Young children need a small talking toy robot for the table top that answers them. It repeats what they say, records, plays music and dances. A touch on the crown of its head sends it forward, back, left or right. Two controls on the chest must be easy to find by feel. Its eyes are two green rings that show when lit and vanish when it is off. A child can pose both arms, and they stay where they are put.

It runs indoors on tables and thin play mats, in moves of a few seconds, among hair and crumbs. Children also push it along by hand, lean on it and pull its arms. Parents change the cells. The compartment must need a tool to open, and its fastener must stay with the door.

This is a cheap product. The maker is a plastic toy moulder who assembles by hand with screwdrivers, soldering irons and small presses. No mould may need more than two slides.

| Target or limit | Value |
|---|---|
| Yearly volume | 200,000 |
| Width, depth and height, arms in any pose | 110 mm at most |
| Mass with cells | 260 g at most |
| Supply | 4.5 V, from replaceable cells sold everywhere |
| Speed on fresh cells | 0.1 to 0.2 m/s |
| Mat edge to cross | 1 mm |
| Press on the crown (EN 71-1) | 110 N |
| Pull on an arm (EN 71-1) | 90 N |

The designer's answer:

**What the brief asks of the structure**

Three loads matter. The 110 N press runs from the crown through the body to the floor. The 90 N pull tries to draw an arm out of its shoulder. The drive must also survive being pushed by hand. At 200,000 a year, moulds pay for almost every plastic piece, so each piece should do several jobs.

**1. Two motors, one for each wheel**

A single motor with a reversing trick steers one way only, and this toy must turn both ways. Two motors with separate wheels give forward, back and both turns.

End to end, two 25 mm cans with their 9.5 mm shafts and 2.3 mm tails need 74 mm. Two 7 mm tyres outside them make 88 mm before any clearance, 15 mm more than the layout below needs. I lay the motors one ahead of the other, shafts pointing opposite ways. The wheels then stand 66 mm apart. One gear case shape serves both sides, turned half a turn.

**2. Four spur stages**

- **Speed:** 8:24, 10:30, 10:30 and 10:32 give 86.4:1. On 30 mm tyres, 9,000 rpm becomes 104 rpm and 0.16 m/s. Three 3:1 stages would give 0.52 m/s, far too fast. But 9,000 rpm is at the rated 0.0005 N m. With 0.0018 N m at stall, the motor runs free at 9,000 / (1 − 0.5/1.8) = 12,500 rpm, or 0.23 m/s. At 0.012 / (86.4 × 0.66) = 0.0002 N m, where the tyres slip, it still makes 0.20 m/s. So the controller pulses the motors at two thirds of full voltage. They then run free at 12,500 × 2/3 = 8,300 rpm, or 0.15 m/s, and make 12,500 × (2/3 − 0.2/1.8) = 6,900 rpm, or 0.13 m/s, where the tyres slip. That leaves room for fresh cells above 4.5 V.
- **Why no worm:** it saves stages, but a single-start worm cannot be driven backwards, and children push the toy.
- **Torque:** 0.0005 N m × 86.4 × 0.66 efficiency gives 0.029 N m at each wheel. A tyre slips at about 0.012 N m (half of 2.3 N × 0.7 grip × 15 mm), so the motor has enough.
- **Current limit:** the driver holds each motor to 0.32 A, so the peak is 0.041 N m and a stalled motor takes about 0.6 W.
- **Last mesh:** 0.041 N m at 8 mm radius is 5.1 N. Over 3.8 mm of width at module 0.5 that is about 9 MPa (form factor 0.3).

The gears are acetal. On each side three compound gears turn on 1.5 mm steel pins; the first pinion is pressed on the motor's shaft and the last gear on the axle. The axle is 2 mm steel with a 3 mm outer journal. If the wheels took the whole press, each would carry 55 N. The lever from tyre centre to the wheel's shoulder is 2.1 mm, which gives about 147 MPa in the 2 mm section. Cold-worked low-carbon steel yields at about 300 MPa, so it bears that.

**3. Two wheels and two fixed skids**

A castor adds a moving piece that collects hair. Instead, the chassis has two moulded skids 31 mm from the axle. The rear one touches the floor. The front one stands 1.6 mm clear, so it passes over the edge of a 1 mm mat, and it catches the toy when it stops.

**4. A barrel split through the shoulders**

A closed barrel loaded from below would hide the seam, but each arm and the cap would need its own fastener, strong enough for the pull. Splitting the barrel front and rear through the shoulder line lets the closing shells trap both arms and the cap's flange.

The shells are 1.8 mm ABS. Four screws, spigots and a lip align them. The crown press goes from the cap's flange to a ledge in both shells, then through four lugs to the chassis.

**5. Arms that hold a pose and a pull**

Each arm is one ABS moulding with a 7.9 mm peg and a 10.2 mm flange behind it. At 15 mm below the peg, 90 N bends it by 1,350 N mm. Over a section modulus of 47 mm³, plus 2 MPa of tension, that is about 31 MPa.

Friction comes from a 6 × 1 mm O-ring on a stub behind the flange. There its groove does not weaken the loaded peg.

**6. Rings that vanish**

One LED feeding a ring-shaped light guide leaves a bright spot. I use a green diffusing dish with three LEDs behind it and a black pupil over all but its 1.4 mm rim. A black light box masks the rest and keeps the two eyes apart. The smoked polycarbonate visor is there to hide everything when dark.

**7. Touch and buttons**

A mechanical switch under the crown needs a moving cap, and the crown must take 110 N. A copper foil under a fixed cap senses the finger instead.

The chest buttons travel 1.2 mm: 0.3 mm free, then 0.9 mm on the switch. Their legs land on the button board before the switch reaches its own 1.2 mm stop, so a hard push bypasses it.

**8. Three AAA cells across the back**

Three AA cells also give 4.5 V, but weigh about 34 g more and would bring 230 g to 264 g, over the limit. The AAA cells lie stacked behind a door with a captive M2 screw in a metal insert. Ribs beside each plus contact stop a reversed cell from touching it.

**How the pieces are made**

- **Shells, cap, covers, chassis, door, light box, pupils, speaker clamp, arms, buttons, gear cases and wheels:** injection-moulded ABS, with draft on deep walls and bosses. Screw holes across the pull need slides; a gear case has two.
- **Visor and eye rings:** moulded polycarbonate, the visor in a polished cavity.
- **Gears:** moulded acetal.
- **Tyres:** moulded TPE, stretched on and keyed against turning.
- **Microphone boot:** pressed silicone.
- **Axles:** cold-headed from wire, then knurled and nickel-plated.
- **Contacts and foil:** stamped; the contact springs are coiled from wire.
- **Boards:** FR4, etched and reflowed.
- **Bought:** 130-size motors, switches, 28 mm speaker, microphone, pins, O-rings, screws, plugs and cells.

**Wiring**

Five plugs on the main board have two to six ways, no two alike, which shows the assembler where each belongs. No lead crosses a moving joint. The cap's and rear shell's leads loop under the crown, so the body can be opened. A 100 nF capacitor across each motor damps brush noise.

**Order of assembly**

1. Press on the pinions, solder the capacitors and close the gear cases round the motors.
2. Add pins, gears, axles and covers, then press on the wheels with their tyres. Each axle's inner end stands out of the case so that it can be backed.
3. Screw switch and drive block to the chassis, and the main board to the drive block.
4. Load the front shell from behind: visor, light box, eyes, eye board, buttons, microphone, button board, wheel covers.
5. Fit contacts, door insert and speaker to the rear shell.
6. Push the base up into the front shell and screw it on.
7. Plug in chest and eyes, add cap and arms, plug in the back and close the shells.
8. Fit cells and door.

For service, the door gives the cells; the shell screws and the rear chassis screws free the rear shell.

**Check against the brief**

| Target | Verdict |
|---|---|
| 200,000 a year | To be tested; the processes suit it, but mould cavities are still to be planned |
| 110 mm | Met: 99.1 wide, 86.5 deep, 99.3 high |
| 260 g | To be tested; 230 g estimated |
| 4.5 V | Met: three AAA |
| 0.1 to 0.2 m/s | Met by calculation: 0.13 to 0.15 m/s with the motors pulsed at two thirds of full voltage, where full voltage would give 0.20 to 0.23 m/s; still to be tested |
| 1 mm mat | To be tested; the front skid clears it by 0.6 mm, but the rear skid must ride up the edge in either direction |
| 110 N press | To be tested, once the chassis' bending stress is worked out |
| 90 N pull | To be tested; about 31 MPa in the peg, where ABS yields at about 40, but the sharp corner at the flange must still be added to that sum |
| Pushed by hand and leaned on | Missed when both come at once: about 127 MPa in the last mesh, which has no clutch yet |
| Tool-only door, captive screw | Met: the screw has a cross recess, and its 2 mm thread can't slip back through the door's 1.7 mm hole |
| Repeats, records, plays music and dances | To be tested; microphone, speaker and motors are there, but the controller's program isn't shown |
| Touch sends it four ways | Not shown; one foil gives one signal, so how the controller picks the direction must be settled |
| Rings invisible when off | To be tested |
| Controls found by feel | To be tested; the buttons stand proud and are grooved |
| Arms stay where they are put | To be tested; the O-ring is squeezed from 1 to 0.8 mm |
| Hair and crumbs | To be tested; the gear train is closed in |
| Two slides at most | Met: a gear case has two, and no other piece has more |
| Low cost | Not costed |

Weak spots I accept, except the missing clutch and the bending chassis:

- Under the press the chassis bends between its screws and the drive's feet. The front skid meets the table after at most 1.6 mm. If the stress proves too high for ABS, the chassis needs a thicker plate or deeper ribs before release.
- There is no slip clutch, so a hard shove while the toy is pressed down loads the last mesh. At 55 N a wheel, grip puts 55 × 0.7 × 15 / 8 = 72 N on its teeth, about 127 MPa, twice what acetal bears. Each last gear needs a clutch to its axle that slips just above the motor's peak, at the cost of extra pieces; that it fits within the gear's 3.8 mm width is still to be shown.
- There are no encoders. Moves are timed, and distances shrink as the cells run down.
- The power switch's knob hangs 1.8 mm above the floor.

The model below still has rigid last gears, and its release waits for the clutch and for the sum of the chassis' bending stress. The pulsing is set in the controller and alters no piece; the model's drives still state the wheels' speed at full voltage.

design.py (build123d, millimetres) builds the pieces and their assembly, and ends with product, the parts list, where each made piece names the folder of its shop programs. Its other words: bodies: what moves as one, the first standing still; joins: how the copies of a body hold; joints: a tree, each at 0 in the pose drawn; holds_by: the pair that keeps a setting, or hand, or load; stops: copies that meet at the end of a range; couples: gears, screws, belts and cables; followers: pushed along until they touch; rolls: how it runs on the floor; cables: drawn only; order: each copy with the way it comes from, and how far; show: about six seconds of the product at work; along: threaded on before the wire is fixed; yearly: how many are made in a year; spec: the ratings, loads, sizes and flows of such a product; turn: leaves its place by turning; drives: what moves each axis. Part 1 of 3:

FILE: design.py
import functools
import math

from build123d import *


# ---- Mouldings in general
WALL = 1.8
THIN_WALL = 1.5
RIB = 1.2
SEAM = 0.15  # gap between pieces of the skin
DRAFT = 1
DEEP_DRAFT = 0.6
GROOVE_DEPTH = 0.35

# ---- Thread-forming screws
SCREW_D = 2.3
SCREW_SHORT, SCREW_LONG = 6, 8
PILOT_D = 1.88
SCREW_HOLE_D = 2.5
HEAD_ROOM_D = 4.9
BOSS_D, SLIM_BOSS_D = 4.8, 2 * SCREW_D
LEAD_IN = 0.3

# ---- Barrel: (radius, height) from the skirt's edge to the crown
SKIRT_Z, WAIST_Z, HEIGHT = 3, 44.5, 99.3
WAIST = (40.3, WAIST_Z)
SKIRT = [(41.6, SKIRT_Z), (42.7, 9), (43.2, 17), (42.4, 27.5), (41.2, 37), WAIST]
BROW = (37.9, 91)
CROWN = (35.3, 93.2)
DOME_R = (CROWN[0] ** 2 + (HEIGHT - CROWN[1]) ** 2) / (2 * (HEIGHT - CROWN[1]))
WAIST_GROOVE = 0.8
SKIRT_RISE, SKIRT_RISE_XS = 1.6, (18, 31)  # the skirt's edge climbs toward the wheel covers
OUTSIDE = 55  # a radius beyond the skin

# ---- Wheel bulges: (height, x of the section's centre, x of its apex), and the arch that bounds each cover
BULGE = [(SKIRT_Z, 8.6, 44.2), (10, 11, 46), (17.5, 12.6, 46.6), (26, 14.6, 45.5), (33, 16.8, 43.3), (42, 20, 38.8)]
ARCH_R, ARCH_Z = 25.3, 10.7
COVER_FLANGE, COVER_FLANGE_T = 1.8, 1.6
KEEPERS, KEEPER_H = [(28.4, 24.5, ARCH_Z), (33.4, 15, 30.7)], 2  # fingers behind that flange: x of the face, y of the tip, height

# ---- Cap
CAP_R = 31.5
CAP_FLANGE_R, CAP_FLANGE_Z, CAP_FLANGE_T = 33.2, 91.4, 1.3
CAP_KEY = 2.4
TOUCH_FRONT, TOUCH_R, TOUCH_LINE = 22.4, 9, 0.8  # the touch panel's width at the seam, its round end, its outline
TOUCH_CROSS_Y = 26  # the line across the panel's front
FOIL_W, FOIL_L, FOIL_T, FOIL_CORNER, FOIL_Y = 19, 37, 0.1, 2, 9.4  # it lies under the whole panel
FOIL_SEAT_R = DOME_R - 2.5  # the seat curves fore and aft only

# ---- Face
VISOR_Z, VISOR_W, VISOR_H = 72, 56.4, 25.2
BEVEL_W, BEVEL_H = 59.6, 26.6
VISOR_AXIS = 2.3  # the visor curves about an upright axis this far ahead of the barrel's
VISOR_R, VISOR_IN_R, VISOR_CROWN_R, VISOR_DROP = 36.5, 34.2, 80, 3
VISOR_FLANGE = 1.5
EYE_X, EYE_D, EYE_LINE = 10.2, 18.2, 1.4
MASK_GAP, PUPIL_T, DIFFUSER_T, PUPIL_PRESS = 0.3, 1.5, 1.4, 0.1  # behind the visor
RING_FRONT_R = VISOR_IN_R - 0.1
RING_LEG_D, RING_LEG_R, DIVIDER_T = 1.6, 5, 1
EYE_BOARD_Y = 18.5
EYE_SCREWS = [(24, 14.4), (-24, -14.4)]  # from the visor's centre
EAR_D = 6.4

# ---- Chest
PANEL_W, PANEL_Z, PANEL_R, PANEL_LINE, PANEL_DEPTH = 20.2, 15.7, 6, 1, 0.55
BUMPER_Z, BUMPER_DIP_Z, BUMPER_DIP_W, BUMPER_W, BUMPER_LINE = 17.5, 13.2, 30.2, 76, 0.6
NOTCH_W, NOTCH_TOP_W, NOTCH_H = 27.6, 22.4, 2.4
DIMPLE_X, DIMPLE_Y, DIMPLE_Z, DIMPLE_R = 16.7, 39.4, 40.5, 2.6  # centre and radius of the ball that shapes each dimple
BUTTON_ZS, BUTTON_W, BUTTON_H, BUTTON_Y = (37.5, 28.5), 16, 4.8, 43
BUTTON_RIB_PITCH, BUTTON_GROOVE, BUTTON_GROOVE_ARC = 1.05, 0.28, 24
BUTTON_SEAT_Y, BUTTON_FLANGE, BUTTON_STEM = 38.2, 1.2, 1.6
BUTTON_FLANGE_W, BUTTON_FLANGE_H = BUTTON_W + 2.4, BUTTON_H + 1.6  # the lower flange clears the microphone's pocket by more than the button's side play
# The switch closes after 0.5 and its rubber plunger gives to 1.2. The button's legs land on the key board in between
BUTTON_PLAY, TACT_PRESS, TACT_TRAVEL = 0.3, 0.9, 1.2
BUTTON_TRAVEL = BUTTON_PLAY + TACT_PRESS
BUTTON_LEG_X, BUTTON_LEG_D = 8, 1.9
TACT_W, TACT_BODY, TACT_H, TACT_PLUNGER_D = 6, 3.5, 5, 3.5  # 6 x 6 x 5 tact switch
TACT_LEGS = (7.96, 4.5)
KEY_BOARD_Y = BUTTON_SEAT_Y - BUTTON_STEM - BUTTON_PLAY - TACT_H
KEY_BOARD_Z = sum(BUTTON_ZS) / 2
KEY_BOARD_W, KEY_BOARD_H, KEY_BOARD_T, KEY_SCREW_X = 33, 18, 1.6, 11.5
MIC_Z, MIC_SLOT, MIC_DISH = 19.9, (3.8, 1.2), (6.6, 3)
MIC_D, MIC_H, MIC_PAD_X, MIC_SEAT_Y = 6, 2.7, 1.2, 40.6  # 6 x 2.7 electret capsule
BOOT_D, BOOT_BORE_D, BOOT_FRONT = 7.8, 5.7, 1

# ---- Arms
SHOULDER_X, SHOULDER_Z = 40.4, 52.7
ARM_D, ELBOW_R, CUFF_D, CUFF_H = 8.4, 4.6, 9.1, 2.6
# The mitten: (distance below the shoulder, x of its inner side, x of its outer side, width)
MITTEN = [(6.5, 0.55, 8.65, 8.1), (9.3, 0.7, 8.75, 8.2), (11.8, 1.8, 8.8, 8.2), (14.3, 2.6, 8.8, 8.2), (17, 2.8, 8.6, 7.8), (18.8, 3.4, 8.1, 6.4), (19.7, 4.3, 7.2, 4), (20, 5.2, 6.3, 1.5)]
PALM_W, PALM_FROM, PALM_TO, PALM_FLOOR = 4.2, 9.3, 17.3, 6.2
ARM_CORE_W = 2.6
LEFT_ARM_POSE, RIGHT_ARM_POSE = -34, 39
PEG_D, PEG_L, PEG_PLAY, PEG_FLANGE_D, PEG_FLANGE_T = 7.9, 4, 0.25, 10.2, 1.3
STUB_D, PEG_END = 7.35, 8  # behind the flange a stub runs in a second bearing, and carries the friction ring
PEG_BORE_D, STUB_BORE_D = PEG_D + PEG_PLAY, STUB_D + PEG_PLAY
SHOULDER_RIB_DZ, SHOULDER_RIB_L, SHOULDER_RIB_LEAN = 6, 24, 1.5
ORING_BORE, ORING_CORD, ORING_AT, ORING_GROOVE_D, ORING_GROOVE_W = 6, 1, 6.4, 6, 1.4  # O-ring 6 x 1, squeezed by a fifth
ORING_LEAD_IN = 0.55  # at the seam, so that the closing shells don't nip the ring
GRIP = (6, 0, -15)  # where a hand holds the mitten

# ---- Fastening of the shells
SHELL_SCREWS = [(side * x, z) for x, z in ((32.8, 37.5), (31.3, 80.5)) for side in (1, -1)]
SHELL_JOINT_Y, SPIGOT_L, SPIGOT_PLAY = 8.8, 1.2, 0.25  # each boss enters a socket in its well
WELL_D = HEAD_ROOM_D + 2.2
WEB_RISE = 1.8  # a web ties each boss, and each well below an arm, to the wall; it clears the wheel cover's flange
LIP_ZS, LIP_H, LIP_LEAD_IN = (60.5, 75), 2, 0.4
CHASSIS_SCREW, CHASSIS_T, CHASSIS_RIM_Z, LUG_H = (17, 30.5), 1.6, 6.6, 8.3
CHASSIS_TOP = SKIRT_Z + CHASSIS_T
CHASSIS_LEAD_IN = 0.7
CLOCK_X, CLOCK_W, CLOCK_PLAY = 24.5, 1.6, 0.8  # two ribs in the front shell let chassis and main board in one way round only
CHASSIS_CLOCK, BOARD_CLOCK = (28.6, 4.9, 4), (12.8, 55, 4)  # y of each rib's tip, its lower edge, its height
SKID_Y, SKID_R, SKID_LIFT = 31, 4.5, 1.6  # it rests on its wheels and the rear skid; the front one climbs a 1 mm mat with the wheels still down
SKIDS = [(0, SKID_Y, SKID_R), (0, -SKID_Y, SKID_R + SKID_LIFT)]

# ---- Cell bay in the back, for three IEC LR03 (AAA) cells
CELL_D, CELL_L, CELL_PITCH, CELL_Y, BAY_Z = 10.3, 44.3, 11.2, 25.4, 36.5
CONTACT_T, CONTACT_H, TAIL_W, TAIL_AT = 0.4, 9, 2.4, 5.2
TAIL_L, TAIL_EYE, TAIL_EYE_D = 4.3, 3, 1
BARB, BARB_AT, BARB_L = 0.3, THIN_WALL + 0.1, 0.8  # it catches behind the floor of the bay
SPRING_D, SPRING_WIRE, SPRING_FITTED, SPRING_FREE = 5.5, 0.45, 4, 7
CONTACT_X = (CELL_L + SPRING_FITTED) / 2
CONTACT_CORNER = 0.3
# Two ribs guard each plus contact: the cell's pip (3.8 across, 0.8 high at least) passes between them, its flat minus does not.
GUARD_GAP, GUARD_T, GUARD_H, GUARD_PROUD, GUARD_DRAFT = 4.2, 1.3, 7, 0.5, 1.5
PLUS_ENDS = [(1, -1), (-1, 0), (1, 1)]  # each cell's plus: (side, row)
SIGN_X, SIGN_L, SIGN_LINE = 17, 4, 1  # the polarity signs in the bay's floor
# Each contact's reach from the axis of its tongue, and its tails: (place, length)
BRIDGE_CONTACT = (CELL_PITCH + 3.3, [(x, BARB_AT + BARB_L) for x in (0, CELL_PITCH)])
END_CONTACT = (TAIL_AT + 1.8, [(TAIL_AT, TAIL_L)])
BRIDGE_PLACES, END_PLACES = [(1, -1, 1), (-1, 0, 1)], [(1, 1, -1), (-1, -1, 1)]  # (side, row of the tongue, way up or down)
BAY_W, BAY_H, BAY_FLOOR_Y = 2 * (CONTACT_X + CONTACT_T), 3 * CELL_PITCH, CELL_Y - 5.3
DOOR_W, DOOR_TOP, DOOR_T = 52.6, 59, 1.5
TONGUE_W, DOOR_SCREW_Z, DOOR_SEAT_Y, DOOR_BOSS_Y = 8.4, 14.2, 41, 39.8
DOOR_TAB_X, DOOR_TAB_W, DOOR_TAB_REACH, DOOR_WINDOW_H = 13, 6, 1.6, 3.8
DOOR_SWING = 0.5  # the door's lower corners dip as it swings shut
# M2 heat-set insert, drawn at the size of its hole, into which its 3.4 knurl melts. It goes in from the inside, so the screw draws it against a shoulder
INSERT_HOLE_D, INSERT_L, INSERT_BOSS_D = 3, 3, 6
# The screw's thread is driven through the door once. Undone, it lies free in the room ahead of the insert, captive by its neck
DOOR_SCREW_D, DOOR_SCREW_L, DOOR_NECK_D, DOOR_HOLE_D, THREAD_ROOM_D, THREAD_ROOM_L = 2, 8, 1.4, 1.7, 2.3, 3.6
INSERT_Y = DOOR_BOSS_Y - THREAD_ROOM_L
DOOR_NECK_L = DOOR_SEAT_Y - INSERT_Y
STEADY_Z, STEADY_W, STEADY_REACH = 46.5, 5, 5  # brackets on the bay's back hold the top of the drive block between them
CLIP_Z, CLIP_H, CLIP_REACH = 52, 2.5, 2.8  # forks that grip the cells' leads

# ---- Speaker
SPEAKER_Z, SPEAKER_Y, SPEAKER_D, SPEAKER_H, SPEAKER_RIM, MAGNET_D = 75, 30.5, 28, 5, 2.2, 15
GASKET_W, GASKET_T, GASKET_FITTED, CLAMP_T = 1.3, 1.5, 1, 1.4
SPEAKER_SEAT_Y = SPEAKER_Y + GASKET_FITTED
SPEAKER_PADS = [(x, -11) for x in (-2.5, 2.5)]
SPEAKER_SCREW_X, SOUND_HOLE_D, SOUND_HOLE_PITCH = 19.5, 1.7, 4.4

# ---- Drive. A gear case lies with its x along the robot's y, its y upward and its z toward the wheel.
WHEEL_D, WHEEL_W, TRACK = 30, 7, 66
RIM_D, RIDGE_H, RIDGE_W, RIDGE_PRESS, HUB_D, HUB_FROM = 26, 0.6, 1.6, 0.1, 4.6, 1.4
TYRE_BORE_D, TREAD_GROOVES, TYRE_KEYS, TYRE_KEY_W = 25.4, 36, 6, 3
AXLE_Z, AXLE_D, AXLE_FROM, AXLE_L, AXLE_CHAMFER = WHEEL_D / 2, 2, 12.2, 23.3, 0.25  # its inner end stands out of the case, to be backed while the wheel is pressed on
JOURNAL_D = 3  # the outer journal: the knurls (2.25 over their crests) pass its bearing, and gear and wheel stop on its shoulders
KNURLS = [(9.5, 14), (19.2, 22.8)]  # under the output gear and under the wheel
PRESS_BORE_D, RUNNING_PLAY, BEARING_L = 1.97, 0.15, 3
PIN_D, PIN_L, PIN_FROMS = 1.5, 14, (13.9, 13.6, 13.2)
MODULE, PRESSURE_ANGLE, SHIFT, CENTRE_PLAY, TOOTH_THINNING, ROOT_FILLET = 0.5, 20, 0.3, 0.03, 0.03, 0.15
STAGES = [(10, 32), (10, 30), (10, 30), (8, 24)]  # (pinion, wheel), from the axle to the motor
STAGE_ANGLES = [47, 115, 190, 100]  # direction from each shaft to the next
RATIO = math.prod(wheel / pinion for pinion, wheel in STAGES)
GEAR_W, FIRST_GEAR_L, MIDDLE_GEAR_L, GEAR_STEP, FIRST_GEAR_AT, END_PLAY = 2, 4.8, 6.2, 2.5, 15.5, 0.15
PINION_L, PINION_FLOOR, PINION_BORE_D = 7.8, 0.8, 1.95  # it is pressed on until the shaft meets its floor
OUTPUT_W, OUTPUT_WEB, OUTPUT_RIM_D, OUTPUT_HUB_D, OUTPUT_L = 3.8, 1.9, 11.6, 4, 7.3  # the last mesh is wide enough for a child who pushes the toy along
MOTOR_D, MOTOR_FLATS, MOTOR_L, MOTOR_SHAFT = 20.1, 15.1, 25, 9.5  # size 130 can motor (FA-130 pattern)
MOTOR_NOSE, MOTOR_TAIL, NOSE_PLAY, TAIL_RELIEF = (6.15, 1.7), (10, 2.3), 0.12, 0.9
MOTOR_TAB_X, MOTOR_TAB_AT, MOTOR_TAB_TOP, MOTOR_TAB_T = 2.2, 2.5, 13, 0.3
# A ceramic disc across each motor's tabs damps the brushes' noise. It lies over the can, in the sleeve's slot
DISC_D, DISC_T, DISC_REACH, DISC_RISE, DISC_LEAD_D = 5, 2.2, 4.5, 11.8, 0.5
MOTOR_RPM, MOTOR_RATED, MOTOR_STALL, GEAR_EFFICIENCY = 9000, 0.0005, 0.0018, 0.66  # N m at 4.5 V
STALL_AMPS, LIMIT_AMPS = 0.8, 0.32  # the motor driver chops each motor's current at the limit
CASE_IN, CASE_OUT, CASE_TOP = MOTOR_L / 2 + 0.1, 14.2, 27.2
CASE_W, CASE_TONGUE_W, SLEEVE_H, TIP_ROOM = 35, 16.4, 23.2, 0.65
PIN_BOSS_D, PIN_SEAT, PIN_PRESS, PIN_PLAY = 3.4, 2.8, 0.02, 0.12  # pushed into the case no tighter than ABS bears, free in the cover, and shut in between them
COVER_SCREWS = [(-14.9, 24.6), (14.9, 31.4)]
DOWELS, DOWEL_D, DOWEL_PLAY, DOWEL_BOSS_D = [(10, 10.2), (-11.1, 42.7)], 1.8, 0.1, 3.6  # they locate the cover
TIE = (2.7, 53.3)
FOOT_X, FOOT_Y, FOOT_H = 10.9, 12, 9  # each case has two feet, which are screwed to the chassis from below
MAIN_BOARD_Z, MAIN_POST_X = 56.5, 11.6
SWITCH_Z, SWITCH_BODY, SWITCH_SCREW_X, SWITCH_EAR_T = 8.8, (10.6, 5.8, 5), 7.5, 0.5  # SS12F15 slide switch
SWITCH_PIN_PITCH, SWITCH_PIN_TOP = 3, 8.5
KNOB_W, KNOB_L, SWITCH_TRAVEL = 3, 7, 3
SWITCH_SCREW_D, SWITCH_SCREW_L, SWITCH_PILOT_D = 2, 5, 1.6

# ---- Boards and plugs
BOARD_T = 1.2
MAIN_BOARD_W, MAIN_BOARD_D = 56, 29
PH_PITCH, PH_DEPTH, PH_H, PH_MATED_H, PH_OFFSET, PH_HOLE_D = 2, 4.5, 6, 8, 0.55, 0.75  # JST PH, top entry
PH_GRIP = 0.04
ROW = MAIN_BOARD_D / 2 - 3.9
# Sockets of the main board: (ways, x, y). No two are of one size. The base's is plugged in the open; the others stand in the rear row, behind the seam.
SOCKETS = {
    "touch": (2, 8, ROW),
    "eyes": (3, -4, ROW),
    "back": (4, 21.5, ROW),
    "chest": (5, -21, ROW),
    "base": (6, 0.5, -ROW),
}
WAY_NAMES = {2: "Two-way", 3: "Three-way", 4: "Four-way", 5: "Five-way", 6: "Six-way"}
EYE_PADS = [(x, 10.5) for x in (-14.5, -12, -9.5)]
KEY_PADS = [(x, 6.8) for x in (-14.6, -12.3, -10)]
WIRE_HOLE_D, SIGNAL_WIRE_D, MOTOR_WIRE_D, POWER_WIRE_D = 0.8, 0.8, 0.9, 1
RISER_Y, WIRE_LANE_Y, UNDER_MOTORS_Z = MAIN_BOARD_D / 2 + 1.4, 21, 22
PAIR_PITCH = 1.3  # between the speaker's two leads
LOOP_Z = 86  # the leads from the cap and the rear shell loop under the crown, so that the shell can be opened


def shaft_centres():
    """The axle, the three gear pins and the motor shaft, in a gear case's frame."""
    centres = [(0, AXLE_Z)]
    for (pinion, wheel), angle in zip(STAGES, STAGE_ANGLES):
        span = MODULE * (pinion + wheel) / 2 + CENTRE_PLAY
        x, y = centres[-1]
        centres.append((x + span * math.cos(math.radians(angle)), y + span * math.sin(math.radians(angle))))
    return centres


def gear_turns():
    """The angle of each shaft at which its teeth lie in the gaps of the one before."""
    turns = [0]
    for (pinion, wheel), angle in zip(STAGES, STAGE_ANGLES):
        turns.append(angle + 180 + 180 / pinion - (turns[-1] - angle) * wheel / pinion)
    return turns


SHAFTS, TURNS = shaft_centres(), gear_turns()
PINS, (MOTOR_Y, MOTOR_Z) = SHAFTS[1:4], SHAFTS[4]
GEAR_ATS = [FIRST_GEAR_AT + k * GEAR_STEP for k in (2, 1, 0)]
GEAR_LS = [MIDDLE_GEAR_L, MIDDLE_GEAR_L, FIRST_GEAR_L]
OUTPUT_END, HUB_AT = GEAR_ATS[0] + MIDDLE_GEAR_L, (TRACK - WHEEL_W) / 2 + HUB_FROM
PINION_AT = MOTOR_L / 2 + MOTOR_SHAFT + PINION_FLOOR - PINION_L
MAIN_SCREWS = [(MAIN_POST_X, MOTOR_Y), (-MAIN_POST_X, -MOTOR_Y)]
FEET = [(a * FOOT_X, b * FOOT_Y) for b in (-1, 1) for a in (1, -1)]
CHASSIS_SCREWS = [(a * CHASSIS_SCREW[0], b * CHASSIS_SCREW[1]) for b in (-1, 1) for a in (1, -1)]
UP = (Align.CENTER, Align.CENTER, Align.MIN)
DOWN = (Align.CENTER, Align.CENTER, Align.MAX)
STANDING = (Align.CENTER, Align.MIN)


# ======== Forms that several pieces share


def slope(length, draft=DRAFT):
    return length * math.tan(math.radians(draft))


def front(y, x=0, z=0):
    """An upright plane that faces outward, y ahead of the barrel's axis."""
    return Plane(origin=(x, -y, z), x_dir=(1, 0, 0), z_dir=(0, -1, 0))


def head_radius(z):
    return WAIST[0] + (BROW[0] - WAIST[0]) * (z - WAIST_Z) / (BROW[1] - WAIST_Z)


def skirt_radius(z):
    return Edge.make_spline([(r, 0, height) for r, height in SKIRT]).intersect(Plane.XY.offset(z)).vertices()[0].X


def dome_height(r):
    return HEIGHT - DOME_R + math.sqrt(DOME_R**2 - r**2)


@functools.cache
def barrel(inset=0):
    """The round body, inset below its skin."""
    skirt = [(r - inset, z) for r, z in SKIRT]
    crown = (CROWN[0] - 0.5 * inset, CROWN[1] - 0.9 * inset)
    with BuildPart() as body:
        with BuildSketch(Plane.XZ):
            with BuildLine():
                Polyline((0, HEIGHT - inset), (0, SKIRT_Z), skirt[0])
                Spline(*skirt)
                Polyline(skirt[-1], (BROW[0] - inset, BROW[1] - 0.4 * inset), crown)
                RadiusArc(crown, (0, HEIGHT - inset), inset - DOME_R)
            make_face()
        revolve(axis=Axis.Z)
    return body.part


@functools.cache
def bulge(inset=0):
    """The swelling over the left wheel."""
    with BuildPart() as body:
        for z, centre, apex in BULGE:
            with BuildSketch(Plane(origin=(centre, 0, z), x_dir=(-1, 0, 0), z_dir=(0, 0, 1))):
                Circle(apex - centre - inset)
        loft()
    return body.part


@functools.cache
def skin(inset=0):
    with BuildPart() as body:
        add(barrel(inset))
        add(bulge(inset))
        add(bulge(inset), rotation=(0, 0, 180))
    return body.part


def arch(grow=0, bottom=0):
    """Outline of a wheel cover, seen from the side."""
    r = ARCH_R + grow
    with BuildSketch(Plane.YZ) as outline:
        with BuildLine():
            Polyline((-r, ARCH_Z), (-r, bottom), (r, bottom), (r, ARCH_Z))
            ThreePointArc((r, ARCH_Z), (0, ARCH_Z + r), (-r, ARCH_Z))
        make_face()
    return outline.sketch


@functools.cache
def waist_groove():
    r, half = WAIST[0], WAIST_GROOVE / 2
    with BuildPart() as ring:
        with BuildSketch(Plane.XZ):
            with Locations((0, WAIST_Z)):
                Polygon((r - GROOVE_DEPTH, half / 2), (r - GROOVE_DEPTH, -half / 2), (r + GROOVE_DEPTH, -1.5 * half), (r + GROOVE_DEPTH, 1.5 * half), align=None)
        revolve(axis=Axis.Z)
    return ring.part


def layer(outline, inner, outer=None, form=barrel):
    """What lies within an upright outline between two depths below the skin; without outer, all that lies outside inner."""
    with BuildPart() as patch:
        extrude(outline, amount=OUTSIDE, dir=(0, -1, 0))
        if outer is not None:
            add(form(outer), mode=Mode.INTERSECT)
        add(form(inner), mode=Mode.SUBTRACT)
    return patch.part


def skirt_relief():
    """What is cut from the skirt's edge on both sides."""
    (start, end), top = SKIRT_RISE_XS, SKIRT_Z + SKIRT_RISE
    with BuildPart() as relief:
        with BuildSketch(Plane.XZ):
            Polygon((start, SKIRT_Z), (start, 0), (OUTSIDE, 0), (OUTSIDE, top), (end, top), align=None)
        extrude(amount=OUTSIDE, both=True)
        mirror(about=Plane.YZ)
    return relief.part


def finger(x, tip, z, width, height, length):
    """A rib that stands on a shell's wall along the pull; its tip lies that far ahead of the seam."""
    with BuildPart() as rib:
        for reach in (0, length):
            with BuildSketch(front(tip + reach, x, z)):
                Rectangle(width + 2 * slope(reach, DEEP_DRAFT), height + 2 * slope(reach, DEEP_DRAFT))
        loft()
    return rib.part


def post(diameter, length, draft=DRAFT):
    """A round boss or pin with draft: its tip at the origin, its root toward +z."""
    with BuildPart() as cone:
        Cone(diameter / 2, diameter / 2 + slope(length, draft), length, align=UP)
    return cone.part


@functools.cache
def pilot(depth, diameter=PILOT_D, draft=DEEP_DRAFT):
    """A hole with a lead-in: its mouth at the origin, its floor toward +z."""
    with BuildPart() as hole:
        if draft:
            Cone(diameter / 2, diameter / 2 - slope(depth, draft), depth, align=UP)
        else:
            Cylinder(diameter / 2, depth, align=UP)
        Cone(diameter / 2 + LEAD_IN, diameter / 2 - 0.05, LEAD_IN + 0.05, align=UP)
    return hole.part


def bore(depth, diameter):
    """A parallel hole with a lead-in, for a pin or an axle."""
    return pilot(depth, diameter, 0)


def visor_outline(grow=0, plane=front(0, z=VISOR_Z)):
    with BuildSketch(plane) as outline:
        SlotOverall(VISOR_W + 2 * grow, VISOR_H + 2 * grow)
    return outline.sketch


@functools.cache
def lens(radius, drop=0):
    """A body with the visor's double curve, about the visor's centre height."""
    reach = VISOR_H
    edge = radius - VISOR_CROWN_R + math.sqrt(VISOR_CROWN_R**2 - reach**2)
    with BuildPart() as body:
        with BuildSketch(Plane(origin=(0, -VISOR_AXIS, VISOR_Z - drop), x_dir=(0, 1, 0), z_dir=(1, 0, 0))):
            with BuildLine():
                Polyline((edge, reach), (0, reach), (0, -reach), (edge, -reach))
                ThreePointArc((edge, -reach), (radius, 0), (edge, reach))
            make_face()
        revolve(axis=Axis((0, -VISOR_AXIS, 0), (0, 0, 1)))
    return body.part


@functools.cache
def window_bevel():
    """The bevel round the visor, which follows the barrel's curve."""

    def rim(width, height, depth):
        run, r = (width - height) / 2, height / 2
        arc = [(run + r * math.sin(math.radians(a)), r * math.cos(math.radians(a))) for a in range(0, 181, 15)]
        line = [(run * (1 - k / 4), -r) for k in range(9)]
        sides = [arc, line, [(-x, -z) for x, z in arc], [(-x, -z) for x, z in line]]
        return Wire([Edge.make_spline([(x, -depth(x, VISOR_Z + z), VISOR_Z + z) for x, z in side]) for side in sides])

    def under(inset):
        return lambda x, z: math.sqrt((head_radius(z) - inset) ** 2 - x**2)

    inner = (VISOR_W - 0.4, VISOR_H - 0.3)
    rims = [rim(BEVEL_W, BEVEL_H, lambda x, z: OUTSIDE), rim(BEVEL_W, BEVEL_H, under(-0.3)), rim(*inner, under(1.3)), rim(*inner, lambda x, z: 10)]
    return Solid.make_loft(rims, ruled=True)


def door_outline(grow=0, trim=0):
    with BuildSketch(front(0)) as outline:
        with Locations((0, BUMPER_Z + trim - grow)):
            RectangleRounded(DOOR_W + 2 * grow, DOOR_TOP - BUMPER_Z - trim + 2 * grow, 1.5 + grow, align=STANDING)
        with Locations((0, DOOR_SCREW_Z + TONGUE_W / 2)):
            SlotCenterToCenter(TONGUE_W, TONGUE_W + 2 * grow, rotation=90)
    return outline.sketch


def door_tabs(low, high, grow=0):
    with BuildSketch(front(0)) as outline:
        with Locations((DOOR_TAB_X, low), (-DOOR_TAB_X, low)):
            Rectangle(DOOR_TAB_W + 2 * grow, high - low, align=STANDING)
    return outline.sketch


def eye_ears(plane):
    """An ear for each of the two screws beside the visor."""
    with BuildSketch(plane) as outline:
        for x, z in EYE_SCREWS:
            SlotCenterPoint((0.93 * x, 0.8 * z), (x, z), EAR_D)
        with Locations(*EYE_SCREWS):
            Circle(SCREW_HOLE_D / 2, mode=Mode.SUBTRACT)
    return outline.sketch


def eye_discs(diameter, sides=(1,)):
    with BuildSketch(front(0, z=VISOR_Z)) as outline:
        with Locations(*[(side * EYE_X, 0) for side in sides]):
            Circle(diameter / 2)
    return outline.sketch


def teeth(count, shift, plane=Plane.XY):
    """An involute spur gear's outline, with a tooth on +x."""
    angle, pitch = math.radians(PRESSURE_ANGLE), MODULE * count / 2
    base, tip, root = pitch * math.cos(angle), pitch + MODULE * (1 + shift), pitch - MODULE * (1.25 - shift)
    foot = max(base, root)

    def half(r):
        roll = math.acos(min(base / r, 1))
        return (math.pi / 2 + 2 * shift * math.tan(angle) - TOOTH_THINNING / MODULE) / count + math.tan(angle) - angle - math.tan(roll) + roll

    def at(r, tooth, side):
        turn = 2 * math.pi * tooth / count + side * half(r)
        return (r * math.cos(turn), r * math.sin(turn))

    with BuildSketch(plane) as outline:
        with BuildLine():
            for k in range(count):
                for side in (-1, 1):
                    ThreePointArc(at(foot, k, side), at((foot + tip) / 2, k, side), at(tip, k, side))
                    if foot > root:
                        Line(at(root, k, side), at(foot, k, side))
                Line(at(tip, k, -1), at(tip, k, 1))
                Line(at(root, k, 1), at(root, k + 1, -1))
        make_face()
        fillet(outline.vertices().filter_by(lambda v: math.isclose(math.hypot(v.X, v.Y), root, abs_tol=0.001)), ROOT_FILLET)
    return outline.sketch


def gear_room(grow, height):
    """The outline that wraps the gear train, grow beyond the teeth."""
    tips = [MODULE * (wheel / 2 + 1 - SHIFT) for _, wheel in STAGES] + [MOTOR_NOSE[0] / 2]
    rounds = [(Vector(*SHAFTS[k]), tips[k] + grow) for k in (0, 1, 2, 4, 3)]
    ways = []
    for (a, ra), (b, rb) in zip(rounds, rounds[1:] + rounds[:1]):
        ways.append((b - a).normalized().rotate(Axis.Z, -math.degrees(math.acos((ra - rb) / (b - a).length))))
    with BuildSketch(Plane.XY.offset(height)) as outline:
        with BuildLine():
            for k, (centre, r) in enumerate(rounds):
                beyond, next_r = rounds[(k + 1) % len(rounds)]
                ThreePointArc(centre + ways[k - 1] * r, centre + (ways[k - 1] + ways[k]).normalized() * r, centre + ways[k] * r)
                Line(centre + ways[k] * r, beyond + ways[k] * next_r)
        make_face()
    return outline.sketch


def chassis_rounds(inset):
    """The three circles of the skirt's outline: (x, radius)."""
    _, centre, apex = BULGE[0]
    return [(0, SKIRT[0][0] - inset)] + [(x, apex - centre - inset) for x in (centre, -centre)]


def tail_places():
    """Where the contacts' tails pass the bay's floor: (x, z) in the rear shell."""
    x = CONTACT_X + CONTACT_T / 2
    kinds = ((BRIDGE_PLACES, BRIDGE_CONTACT), (END_PLACES, END_CONTACT))
    return [(-side * x, BAY_Z + row * CELL_PITCH + way * at) for places, (_, tails) in kinds for side, row, way in places for at, _ in tails]


def socket_pins(ways):
    return [((k - (ways - 1) / 2) * PH_PITCH, 0) for k in range(ways)]


# ======== The skin


@functools.cache
def half_shell():
    """What the front and the rear shell have in common; it faces -y."""
    seat_x = SHOULDER_X - PEG_L + SEAM
    stub_in, stub_out = SHOULDER_X - PEG_END + 0.1, SHOULDER_X - PEG_L - PEG_FLANGE_T - SEAM
    with BuildPart() as inside:
        # Ring with the groove that traps the cap's flange
        with BuildSketch(Plane.XZ):
            ledge = CAP_FLANGE_Z - RIB - SEAM
            Polygon((CAP_R - 1, ledge + 0.1), (BROW[0], ledge - 0.6), (BROW[0], HEIGHT), (CAP_R - 1, HEIGHT), align=None)
        revolve(axis=Axis.Z)
        # Shoulder pads
        for side in (1, -1):
            with BuildSketch(front(0, side * (seat_x + 3), SHOULDER_Z)):
                Rectangle(6, PEG_FLANGE_D + 1)
            with BuildSketch(front(16, side * (seat_x + 3), SHOULDER_Z)):
                Rectangle(6 + 2 * slope(16), PEG_FLANGE_D + 1 + 2 * slope(16))
            loft()
        # Inner bearings of the shoulders; each arm's flange lies between bearing and pad
        for side in (1, -1):
            add(finger(side * (stub_in + stub_out) / 2, 0, SHOULDER_Z, stub_out - stub_in, 2 * SHOULDER_RIB_DZ, SHOULDER_RIB_L))
        # Ribs that spread a pull on the arm into the wall
        for side in (1, -1):
            for z in (SHOULDER_Z - SHOULDER_RIB_DZ, SHOULDER_Z + SHOULDER_RIB_DZ):
                for reach, lean in ((0, 0), (SHOULDER_RIB_L, SHOULDER_RIB_LEAN)):
                    with BuildSketch(front(reach, side * (stub_in + 4.5 - lean), z)):
                        Rectangle(10, RIB + 2 * slope(reach, DEEP_DRAFT))
                loft()
        # Lugs for the chassis screws
        for x, y in CHASSIS_SCREWS[:2]:
            for reach in (0, 14):
                with BuildSketch(front(-y - BOSS_D / 2 + reach, x, CHASSIS_RIM_Z)):
                    Rectangle(BOSS_D + 2 * slope(reach), LUG_H + slope(reach), align=STANDING)
            loft()
        add(barrel(WALL / 2), mode=Mode.INTERSECT)
    with BuildPart() as shell:
        add(skin())
        add(skin(WALL), mode=Mode.SUBTRACT)
        add(inside.part)
        add(waist_groove(), mode=Mode.SUBTRACT)
        extrude(arch(), amount=OUTSIDE, both=True, mode=Mode.SUBTRACT)
        add(cap_opening(), mode=Mode.SUBTRACT)
        add(skirt_relief(), mode=Mode.SUBTRACT)
        add(shoulder_bores(), mode=Mode.SUBTRACT)
        add(lug_cores(), mode=Mode.SUBTRACT)
        split(bisect_by=Plane.XZ, keep=Keep.TOP)
    return shell.part


@functools.cache
def shoulder_bores():
    """The bores for both arms' pegs and stubs, and the lead-in for the friction rings."""
    step, mouth = SHOULDER_X - PEG_L - PEG_FLANGE_T / 2, STUB_BORE_D / 2 + ORING_LEAD_IN
    with BuildPart() as bores:
        with BuildSketch(Plane.YZ):
            with Locations((0, SHOULDER_Z)):
                Circle(STUB_BORE_D / 2)
                Polygon((0, mouth), (-1, mouth - 1), (-1, 1 - mouth), (0, -mouth), (1, 1 - mouth), (1, mouth - 1), align=None)
        extrude(amount=step, both=True)
        with Locations(*[Plane(origin=(side * step, 0, SHOULDER_Z), z_dir=(side, 0, 0)) for side in (1, -1)]):
            Cylinder(PEG_BORE_D / 2, OUTSIDE - step, align=UP)
    return bores.part


@functools.cache
def cap_opening():
    low, high, r = CAP_FLANGE_Z - 0.1, CAP_FLANGE_Z + CAP_FLANGE_T + 0.1, CAP_FLANGE_R + SEAM
    with BuildPart() as room:
        with BuildSketch(Plane.XZ):
            Polygon((0, low - 0.3), (CAP_R - 2, low - 0.3), (r, low), (r, high), (CAP_R, high + 0.15), (CAP_R, HEIGHT + 20), (0, HEIGHT + 20), align=None)
        revolve(axis=Axis.Z)
    return room.part


@functools.cache
def lug_cores():
    """The pilot hole in each chassis lug, and the pocket that keeps the lug from marking the skin."""
    with BuildPart() as cores:
        for x, y in CHASSIS_SCREWS[:2]:
            with Locations((x, y, CHASSIS_RIM_Z)):
                add(pilot(LUG_H - 1.2))
            with Locations(Location((x, y - 3.8, CHASSIS_RIM_Z + LUG_H - 1.2), (180, 0, 0))):
                add(post(2.6, LUG_H - 1.2))
    return cores.part


def screw_webs(screws, start):
    """The webs of those shell screws, from that far ahead of the seam."""
    return [finger(x + math.copysign(4.5, x), start, z + WEB_RISE, 9, RIB, 22 - start) for x, z in screws]


def panel_groove():
    """A V groove in the shape of a U, which follows the chest's curve."""
    run, knee = PANEL_W / 2 - PANEL_R, PANEL_Z + PANEL_R
    half = [(0, PANEL_Z, 0)]
    half += [(run + PANEL_R * math.sin(math.radians(a)), knee - PANEL_R * math.cos(math.radians(a)), a) for a in range(0, 91, 10)]
    half += [(PANEL_W / 2, knee + (WAIST_Z - 0.1 - knee) * k / 4, 90) for k in range(1, 5)]
    sections = []
    for x, z, a in [(-x, z, -a) for x, z, a in half[:0:-1]] + half:
        surface = math.sqrt(skirt_radius(z) ** 2 - x**2)
        sin, cos = math.sin(math.radians(a)), math.cos(math.radians(a))
        vee = ((-PANEL_LINE, -PANEL_DEPTH), (0, PANEL_DEPTH), (PANEL_LINE, -PANEL_DEPTH))
        sections.append(Wire.make_polygon([(x + across * sin, depth - surface, z - across * cos) for across, depth in vee]))
    return Solid.make_loft(sections, ruled=True)


def button_holes():
    with BuildPart() as holes:
        with BuildSketch(front(BUTTON_SEAT_Y)):
            with Locations(*[(0, z) for z in BUTTON_ZS]):
                SlotOverall(BUTTON_W + 0.5, BUTTON_H + 0.5)
        extrude(amount=8, taper=DRAFT)
    return holes.part


def make_front_shell():
    with BuildPart() as inside:
        # Bosses for the shell screws, the light box and the key board
        with Locations(*[front(SHELL_JOINT_Y, x, z) for x, z in SHELL_SCREWS]):
            add(post(BOSS_D, 22, DEEP_DRAFT))
        add(screw_webs(SHELL_SCREWS, SHELL_JOINT_Y + SPIGOT_L + 2 * SEAM))
        with Locations(*[front(EYE_BOARD_Y + THIN_WALL, x, VISOR_Z + z) for x, z in EYE_SCREWS]):
            add(post(SLIM_BOSS_D, 14))
        with Locations(*[front(KEY_BOARD_Y, x, KEY_BOARD_Z) for x in (KEY_SCREW_X, -KEY_SCREW_X)]):
            add(post(BOSS_D, 12))
        # Collars that guide the buttons, and the microphone's pocket
        with BuildSketch(front(BUTTON_SEAT_Y)):
            with Locations(*[(0, z) for z in BUTTON_ZS]):
                SlotOverall(BUTTON_W + 2.6, BUTTON_H + 2.6)
        extrude(amount=6)
        with Locations(front(MIC_SEAT_Y - MIC_H - BOOT_FRONT, z=MIC_Z)):
            add(post(BOOT_D + 2, 7))
        # Lip inside the seam
        for side in (1, -1):
            for reach in (0, 12):
                with BuildSketch(front(reach)):
                    edge = [(head_radius(z) - WALL - THIN_WALL - slope(reach), z + way * slope(reach)) for z, way in zip(LIP_ZS, (-1, 1))]
                    corners = [edge[0], (WAIST[0], edge[0][1]), (WAIST[0], edge[1][1]), edge[1]]
                    Polygon(*[(side * r, z) for r, z in corners][::side], align=None)
            loft()
        # Key for the cap
        with BuildSketch(front(CAP_R + 0.2, z=CAP_FLANGE_Z + CAP_FLANGE_T / 2)):
            Rectangle(CAP_KEY, CAP_FLANGE_T + 1)
        extrude(amount=2.5)
        # Keepers that hold each wheel cover's flange against the wall
        for side in (1, -1):
            for x, tip, z in KEEPERS:
                add(finger(side * (x - THIN_WALL / 2), tip, z, THIN_WALL, KEEPER_H, 14))
        # Ribs that clock the chassis and the main board
        for tip, low, height in (CHASSIS_CLOCK, BOARD_CLOCK):
            add(finger(CLOCK_X, tip, low + height / 2, CLOCK_W, height, 24))
        add(barrel(WALL / 2), mode=Mode.INTERSECT)
    with BuildSketch(front(0, z=MIC_Z)) as dish:
        SlotOverall(*MIC_DISH)
    with BuildSketch(front(0)) as bumper_line:
        for grow, mode in ((BUMPER_LINE / 2, Mode.ADD), (-BUMPER_LINE / 2, Mode.SUBTRACT)):
            with Locations((0, BUMPER_DIP_Z - grow)):
                RectangleRounded(BUMPER_DIP_W + 2 * grow, 20 - 2 * grow, PANEL_R + grow, align=STANDING, mode=mode)
            with Locations((0, BUMPER_Z - grow)):
                Rectangle(BUMPER_W, 20 - 2 * grow, align=STANDING, mode=mode)
    with BuildPart() as shell:
        add(half_shell())
        add(inside.part)
        for side in (1, -1):
            for y, gap in ((0, SEAM), (-LIP_H, SEAM + LIP_LEAD_IN)):
                with BuildSketch(front(y)):
                    edge = [(head_radius(z) - WALL, z) for z in LIP_ZS]
                    corners = [(r - THIN_WALL, z) for r, z in edge[::-1]] + [(r - gap, z) for r, z in edge]
                    Polygon(*[(side * r, z) for r, z in corners][::side], align=None)
            loft()
        # Window, styling lines, dimples and the notch in the skirt
        add(window_bevel(), mode=Mode.SUBTRACT)
        extrude(visor_outline(plane=front(15, z=VISOR_Z)), amount=OUTSIDE, mode=Mode.SUBTRACT)
        add(panel_groove(), mode=Mode.SUBTRACT)
        add(layer(dish.sketch, GROOVE_DEPTH), mode=Mode.SUBTRACT)
        add(layer(bumper_line.sketch, GROOVE_DEPTH, form=skin), mode=Mode.SUBTRACT)
        with Locations((DIMPLE_X, -DIMPLE_Y, DIMPLE_Z), (-DIMPLE_X, -DIMPLE_Y, DIMPLE_Z)):
            Sphere(DIMPLE_R, mode=Mode.SUBTRACT)
        with BuildSketch(front(30, z=SKIRT_Z)):
            Polygon((-NOTCH_W / 2, 0), (NOTCH_W / 2, 0), (NOTCH_TOP_W / 2, NOTCH_H), (-NOTCH_TOP_W / 2, NOTCH_H), align=None)
        extrude(amount=20, mode=Mode.SUBTRACT)
        # Buttons and microphone
        add(button_holes(), mode=Mode.SUBTRACT)
        with Locations(front(MIC_SEAT_Y, z=MIC_Z).reverse()):
            add(post(BOOT_D - 0.2, 5, DEEP_DRAFT), mode=Mode.SUBTRACT)
        with BuildSketch(front(MIC_SEAT_Y, z=MIC_Z)):
            SlotOverall(*MIC_SLOT)
        extrude(amount=5, mode=Mode.SUBTRACT)
        # Pilot holes
        for y, x, z in [(SHELL_JOINT_Y, x, z) for x, z in SHELL_SCREWS] + [(EYE_BOARD_Y + THIN_WALL, x, VISOR_Z + z) for x, z in EYE_SCREWS]:
            floor = math.sqrt((head_radius(z) - THIN_WALL) ** 2 - (abs(x) + PILOT_D / 2) ** 2)
            with Locations(front(y, x, z)):
                add(pilot(floor - y), mode=Mode.SUBTRACT)
        with Locations(*[front(KEY_BOARD_Y, x, KEY_BOARD_Z) for x in (KEY_SCREW_X, -KEY_SCREW_X)]):
            add(pilot(7), mode=Mode.SUBTRACT)
    return shell.part


def bay_form(grow=0):
    """The cell bay, with draft; grow moves its walls and floor into the plastic."""
    with BuildPart() as bay:
        for y in (BAY_FLOOR_Y - grow, OUTSIDE):
            spread = 2 * (grow + slope(y - BAY_FLOOR_Y, DEEP_DRAFT))
            with BuildSketch(front(y, z=BAY_Z)):
                RectangleRounded(BAY_W + spread, BAY_H + spread, 0.5 + grow)
        loft()
    return bay.part


def screw_wells(grow=0):
    with BuildPart() as wells:
        with Locations(*[front(THIN_WALL - SHELL_JOINT_Y - grow, x, z) for x, z in SHELL_SCREWS]):
            add(post(HEAD_ROOM_D + 2 * grow, 40, DEEP_DRAFT))
    return wells.part


def make_rear_shell():
    speaker_screws = [front(SPEAKER_Y - SPEAKER_H, x, SPEAKER_Z) for x in (SPEAKER_SCREW_X, -SPEAKER_SCREW_X)]
    well_mouths = [front(-SHELL_JOINT_Y - SPIGOT_L, x, z) for x, z in SHELL_SCREWS]
    bay_back = BAY_FLOOR_Y - THIN_WALL
    with BuildPart() as inside:
        with Locations(*well_mouths):
            add(post(WELL_D, 42, DEEP_DRAFT))
        add(screw_webs(SHELL_SCREWS[:2], 0))
        add(bay_form(THIN_WALL))
        add(layer(door_outline(RIB), DOOR_T + THIN_WALL))
        # Seat of the door's cup, and the insert's boss, which a web ties to the bay
        with Locations(front(DOOR_BOSS_Y - THIN_WALL, z=DOOR_SCREW_Z)):
            add(post(TONGUE_W + 1, 8))
        with Locations(front(INSERT_Y - INSERT_L, z=DOOR_SCREW_Z)):
            add(post(INSERT_BOSS_D, 8))
        add(finger(0, INSERT_Y - INSERT_L, DOOR_SCREW_Z + INSERT_BOSS_D / 2 + 0.5, INSERT_BOSS_D - 2, 3, 8))
        # Brackets that steady the drive block, and forks for the cells' leads
        for side in (1, -1):
            for reach, lead_in in ((STEADY_REACH, 1), (STEADY_REACH - 1.5, 0), (-0.5, 0)):
                grow = slope(STEADY_REACH - reach, DEEP_DRAFT)
                with BuildSketch(front(bay_back - reach, side * (CASE_OUT + 0.3 + (STEADY_W + lead_in) / 2), STEADY_Z)):
                    Rectangle(STEADY_W - lead_in + 2 * grow, THIN_WALL + 2 * grow)
            loft(ruled=True)
            for way in (1, -1):
                add(finger(side * (CONTACT_X + CONTACT_T / 2) + way * (POWER_WIRE_D + RIB) / 2, bay_back - CLIP_REACH, CLIP_Z, RIB, CLIP_H, CLIP_REACH + 0.5))
        with Locations(front(SPEAKER_SEAT_Y - 2.4, z=SPEAKER_Z)):
            add(post(SPEAKER_D + 2.4, 10))
        with Locations(*speaker_screws):
            add(post(BOSS_D, 10))
        add(barrel(WALL / 2), mode=Mode.INTERSECT)
    with BuildSketch(front(0)) as bumper_line:
        with Locations((0, BUMPER_Z)):
            Rectangle(BUMPER_W, BUMPER_LINE)
    with BuildPart() as shell:
        add(half_shell())
        add(inside.part)
        add(layer(bumper_line.sketch, GROOVE_DEPTH, form=skin), mode=Mode.SUBTRACT)
        # Shell screws
        add(screw_wells(), mode=Mode.SUBTRACT)
        with Locations(*well_mouths):
            add(bore(SPIGOT_L, BOSS_D + SPIGOT_PLAY), mode=Mode.SUBTRACT)
        with Locations(*[front(-SHELL_JOINT_Y, x, z) for x, z in SHELL_SCREWS]):
            Cylinder(SCREW_HOLE_D / 2, 2, align=UP, mode=Mode.SUBTRACT)
        # Cell bay with its dividers, contact slots, door rebate and windows for the door's tabs
        add(layer(door_outline(), DOOR_T), mode=Mode.SUBTRACT)
        add(bay_form(), mode=Mode.SUBTRACT)
        with BuildSketch(front(BAY_FLOOR_Y, z=BAY_Z)):
            with GridLocations(0, CELL_PITCH, 1, 2):
                SlotOverall(CELL_L - 8, RIB)
        extrude(amount=2.8)
        # Guards beside each plus contact, and the polarity signs
        with BuildSketch(front(BAY_FLOOR_Y, z=BAY_Z)):
            with Locations(*[(-side * (CONTACT_X - GUARD_PROUD + 0.9), row * CELL_PITCH) for side, row in PLUS_ENDS]):
                with GridLocations(0, GUARD_GAP + GUARD_T, 1, 2):
                    Rectangle(1.8, GUARD_T)
        extrude(amount=GUARD_H, taper=GUARD_DRAFT)
        with BuildSketch(front(BAY_FLOOR_Y, z=BAY_Z)):
            with GridLocations(2 * SIGN_X, CELL_PITCH, 2, 3):
                Rectangle(SIGN_LINE, SIGN_L)
            with Locations(*[(-side * SIGN_X, row * CELL_PITCH) for side, row in PLUS_ENDS]):
                Rectangle(SIGN_L, SIGN_LINE)
        extrude(amount=-GROOVE_DEPTH, mode=Mode.SUBTRACT)
        with BuildSketch(front(BAY_FLOOR_Y)):
            with Locations(*tail_places()):
                Rectangle(CONTACT_T, TAIL_W - 0.05)
        extrude(amount=-THIN_WALL, mode=Mode.SUBTRACT)
        add(layer(door_tabs(DOOR_TOP - DOOR_WINDOW_H, DOOR_TOP, 0.3), 2 * WALL), mode=Mode.SUBTRACT)
        add(layer(door_tabs(DOOR_TOP - 1, DOOR_TOP + DOOR_TAB_REACH + 1, 0.3), 2 * WALL, WALL + 0.05), mode=Mode.SUBTRACT)
        # Seat for the door's cup, the room for the screw's thread, and the insert's hole behind it
        with Locations(front(DOOR_BOSS_Y, z=DOOR_SCREW_Z)):
            Cylinder(TONGUE_W / 2 - 0.4, 6, align=UP, mode=Mode.SUBTRACT)
        with Locations(front(DOOR_BOSS_Y, z=DOOR_SCREW_Z).reverse()):
            add(bore(THREAD_ROOM_L, THREAD_ROOM_D), mode=Mode.SUBTRACT)
        with Locations(front(INSERT_Y - INSERT_L, z=DOOR_SCREW_Z)):
            add(bore(INSERT_L, INSERT_HOLE_D), mode=Mode.SUBTRACT)
        # Speaker seat, its chamber and the sound holes
        with Locations(front(SPEAKER_SEAT_Y, z=SPEAKER_Z)):
            Cylinder(SPEAKER_D / 2 + 0.1, 4, align=DOWN, mode=Mode.SUBTRACT)
        with BuildPart(mode=Mode.SUBTRACT):
            with Locations(front(SPEAKER_SEAT_Y + 7, z=SPEAKER_Z).reverse()):
                add(post(SPEAKER_D - 1.8, 8))
            add(barrel(WALL + 0.05), mode=Mode.INTERSECT)
        with BuildSketch(front(SPEAKER_SEAT_Y, z=SPEAKER_Z)):
            Circle(SOUND_HOLE_D / 2)
            for ring in (1, 2):
                with PolarLocations(ring * SOUND_HOLE_PITCH, 6 * ring):
                    Circle(SOUND_HOLE_D / 2)
        extrude(amount=12, mode=Mode.SUBTRACT)
        with Locations(*speaker_screws):
            add(pilot(5.8), mode=Mode.SUBTRACT)
    return shell.part


def make_battery_door():
    with BuildPart() as inside:
        # Ribs that keep the cells down, and the cup for the screw's head
        for x in (-10, 10):
            for reach in (0, 12):
                with BuildSketch(front(CELL_Y + CELL_D / 2 + 0.3 + reach, x, BAY_Z)):
                    Rectangle(1 + 2 * slope(reach, DEEP_DRAFT), BAY_H - 4 + 2 * slope(reach))
            loft()
        with Locations(front(DOOR_BOSS_Y, z=DOOR_SCREW_Z)):
            Cylinder(TONGUE_W / 2 - 0.65, 4, align=UP)
        add(barrel(DOOR_T / 2), mode=Mode.INTERSECT)
    with BuildPart() as door:
        add(layer(door_outline(-SEAM, DOOR_SWING), DOOR_T - 0.05, 0))
        add(inside.part)
        add(layer(door_tabs(DOOR_TOP - THIN_WALL, DOOR_TOP - SEAM), WALL + 1.3, DOOR_T / 2))
        add(layer(door_tabs(DOOR_TOP - THIN_WALL, DOOR_TOP + DOOR_TAB_REACH), WALL + 1.3, WALL + 0.2))
        add(waist_groove(), mode=Mode.SUBTRACT)
        with Locations(front(DOOR_SEAT_Y, z=DOOR_SCREW_Z)):
            Cylinder(2.25, 4, align=UP, mode=Mode.SUBTRACT)
            Cylinder(DOOR_HOLE_D / 2, 2, align=DOWN, mode=Mode.SUBTRACT)
    return door.part

def make_top_cap():
    r, flange_top = CAP_R - SEAM, CAP_FLANGE_Z + CAP_FLANGE_T
    with BuildPart() as seat:  # for the touch foil
        with BuildSketch(Plane.XY.offset(CAP_FLANGE_Z)):
            with Locations((0, -FOIL_Y)):
                RectangleRounded(FOIL_W + 1, FOIL_L + 0.5, FOIL_CORNER + 1)
        extrude(amount=HEIGHT - CAP_FLANGE_Z)
        add(barrel(WALL / 2), mode=Mode.INTERSECT)
        with Locations((0, 0, HEIGHT - DOME_R)):
            Cylinder(FOIL_SEAT_R, 2 * FOIL_W, rotation=(0, 90, 0), mode=Mode.SUBTRACT)
    with BuildPart() as outline:
        with BuildSketch(Plane.XY.offset(CROWN[1])):
            for grow, mode in ((TOUCH_LINE / 2, Mode.ADD), (-TOUCH_LINE / 2, Mode.SUBTRACT)):
                end, mouth = TOUCH_R + grow, TOUCH_FRONT / 2 + grow
                with BuildLine():
                    Polyline((-end, 0), (-mouth, -CAP_R), (mouth, -CAP_R), (end, 0))
                    ThreePointArc((end, 0), (0, end), (-end, 0))
                make_face(mode=mode)
            with Locations((0, -TOUCH_CROSS_Y)):
                Rectangle(2 * TOUCH_R + (TOUCH_FRONT - 2 * TOUCH_R) * TOUCH_CROSS_Y / CAP_R, TOUCH_LINE)
        extrude(amount=10)
        add(barrel(GROOVE_DEPTH), mode=Mode.SUBTRACT)
    with BuildPart() as cap:
        with BuildSketch(Plane.XZ):
            with BuildLine():
                under = (r - THIN_WALL, dome_height(r - THIN_WALL) - WALL)
                RadiusArc((0, HEIGHT), (r, dome_height(r)), DOME_R)
                Polyline((r, dome_height(r)), (r, flange_top), (CAP_FLANGE_R, flange_top), (CAP_FLANGE_R, CAP_FLANGE_Z), (under[0], CAP_FLANGE_Z), under)
                RadiusArc(under, (0, HEIGHT - WALL), WALL - DOME_R)
                Line((0, HEIGHT - WALL), (0, HEIGHT))
            make_face()
        revolve(axis=Axis.Z)
        add(seat.part)
        add(outline.part, mode=Mode.SUBTRACT)
        with BuildSketch(front(r + 0.1, z=CAP_FLANGE_Z)):
            Rectangle(CAP_KEY + 2 * SEAM, 4)
        extrude(amount=3, mode=Mode.SUBTRACT)
    return cap.part


def make_wheel_cover():
    flange_z = CHASSIS_RIM_Z + 0.05
    with BuildPart() as flange:
        extrude(arch(COVER_FLANGE, flange_z), amount=OUTSIDE)
        add(skin(WALL + 0.1), mode=Mode.INTERSECT)
    with BuildPart() as room:
        extrude(arch(-THIN_WALL), amount=OUTSIDE)
        with Locations((0, 0, flange_z)):
            Box(2 * OUTSIDE, 2 * OUTSIDE, flange_z, align=DOWN)
        add(bulge(WALL), mode=Mode.INTERSECT)
    with BuildPart() as cover:
        extrude(arch(-SEAM), amount=OUTSIDE)
        add(bulge(), mode=Mode.INTERSECT)
        add(flange.part)
        add(skin(WALL + COVER_FLANGE_T), mode=Mode.SUBTRACT)
        add(room.part, mode=Mode.SUBTRACT)
        add(skirt_relief(), mode=Mode.SUBTRACT)
        # Rib that bears on the rear shell's screw well
        well_x, well_z = SHELL_SCREWS[0]
        with BuildSketch(Plane.YZ.offset(well_x + WELL_D / 2 + 0.2)):
            with Locations((0, well_z - 1.2)):
                Rectangle(6, 2.6)
        extrude(amount=2.8)
    return cover.part


def make_visor():
    with BuildPart() as flange:
        extrude(visor_outline(VISOR_FLANGE), amount=OUTSIDE)
        add(barrel(WALL + 0.05), mode=Mode.INTERSECT)
    with BuildPart() as visor:
        extrude(visor_outline(-SEAM), amount=OUTSIDE)
        add(lens(VISOR_R, VISOR_DROP), mode=Mode.INTERSECT)
        add(flange.part)
        add(lens(VISOR_IN_R), mode=Mode.SUBTRACT)
    return visor.part


def make_light_box():
    face_r = VISOR_IN_R - MASK_GAP
    back = front(EYE_BOARD_Y, z=VISOR_Z)
    with BuildPart() as divider:
        # Wall between the two eyes
        for reach in (0, 20):
            with BuildSketch(back.offset(reach)):
                Rectangle(DIVIDER_T + 2 * slope(reach, DEEP_DRAFT), VISOR_H + 1)
        loft()
        add(lens(face_r - 0.7), mode=Mode.INTERSECT)
    with BuildPart() as box:
        extrude(visor_outline(VISOR_FLANGE, back), amount=20, taper=DRAFT)
        add(lens(VISOR_IN_R - 0.05), mode=Mode.INTERSECT)
        extrude(eye_ears(back), amount=THIN_WALL)
        with BuildPart(mode=Mode.SUBTRACT):
            extrude(visor_outline(0.3, front(EYE_BOARD_Y + 20, z=VISOR_Z)), amount=-20, taper=2 * DRAFT)
            add(lens(face_r), mode=Mode.SUBTRACT)
        with BuildPart(mode=Mode.SUBTRACT):
            extrude(visor_outline(0.2, back), amount=20, taper=DRAFT)
            add(lens(face_r - THIN_WALL), mode=Mode.INTERSECT)
        add(divider.part)
        extrude(eye_discs(EYE_D + 0.2, (1, -1)), amount=OUTSIDE, mode=Mode.SUBTRACT)
    return box.part


def make_eye_ring():
    """A diffusing dish, lit all over from behind. The pupil masks all but its rim."""
    back_r = RING_FRONT_R - PUPIL_T - DIFFUSER_T
    with BuildPart() as flat:  # it lies along the light box's divider, and clocks the ring
        with BuildSketch(front(0, DIVIDER_T / 2 + 0.3, VISOR_Z)):
            Rectangle(4, EYE_D / 2, align=(Align.MIN, Align.CENTER))
        extrude(amount=OUTSIDE)
        add(lens(VISOR_IN_R - MASK_GAP - THIN_WALL - 0.1), mode=Mode.INTERSECT)
    with BuildPart() as legs:  # they stand on the eye board between the LEDs
        with Locations(front(EYE_BOARD_Y, EYE_X, VISOR_Z)):
            with PolarLocations(RING_LEG_R, 3):
                add(post(RING_LEG_D, 20, DEEP_DRAFT))
        add(lens(back_r + DIFFUSER_T / 2), mode=Mode.INTERSECT)
    with BuildPart() as ring:
        extrude(eye_discs(EYE_D), amount=OUTSIDE)
        add(lens(RING_FRONT_R), mode=Mode.INTERSECT)
        add(flat.part)
        add(lens(back_r), mode=Mode.SUBTRACT)
        with BuildPart(mode=Mode.SUBTRACT):
            extrude(eye_discs(EYE_D - 2 * EYE_LINE), amount=OUTSIDE)
            add(lens(RING_FRONT_R - PUPIL_T), mode=Mode.SUBTRACT)
        add(legs.part)
    return ring.part


def make_pupil():
    with BuildPart() as pupil:
        extrude(eye_discs(EYE_D - 2 * EYE_LINE + PUPIL_PRESS), amount=OUTSIDE)
        add(lens(RING_FRONT_R), mode=Mode.INTERSECT)
        add(lens(RING_FRONT_R - PUPIL_T), mode=Mode.SUBTRACT)
    return pupil.part
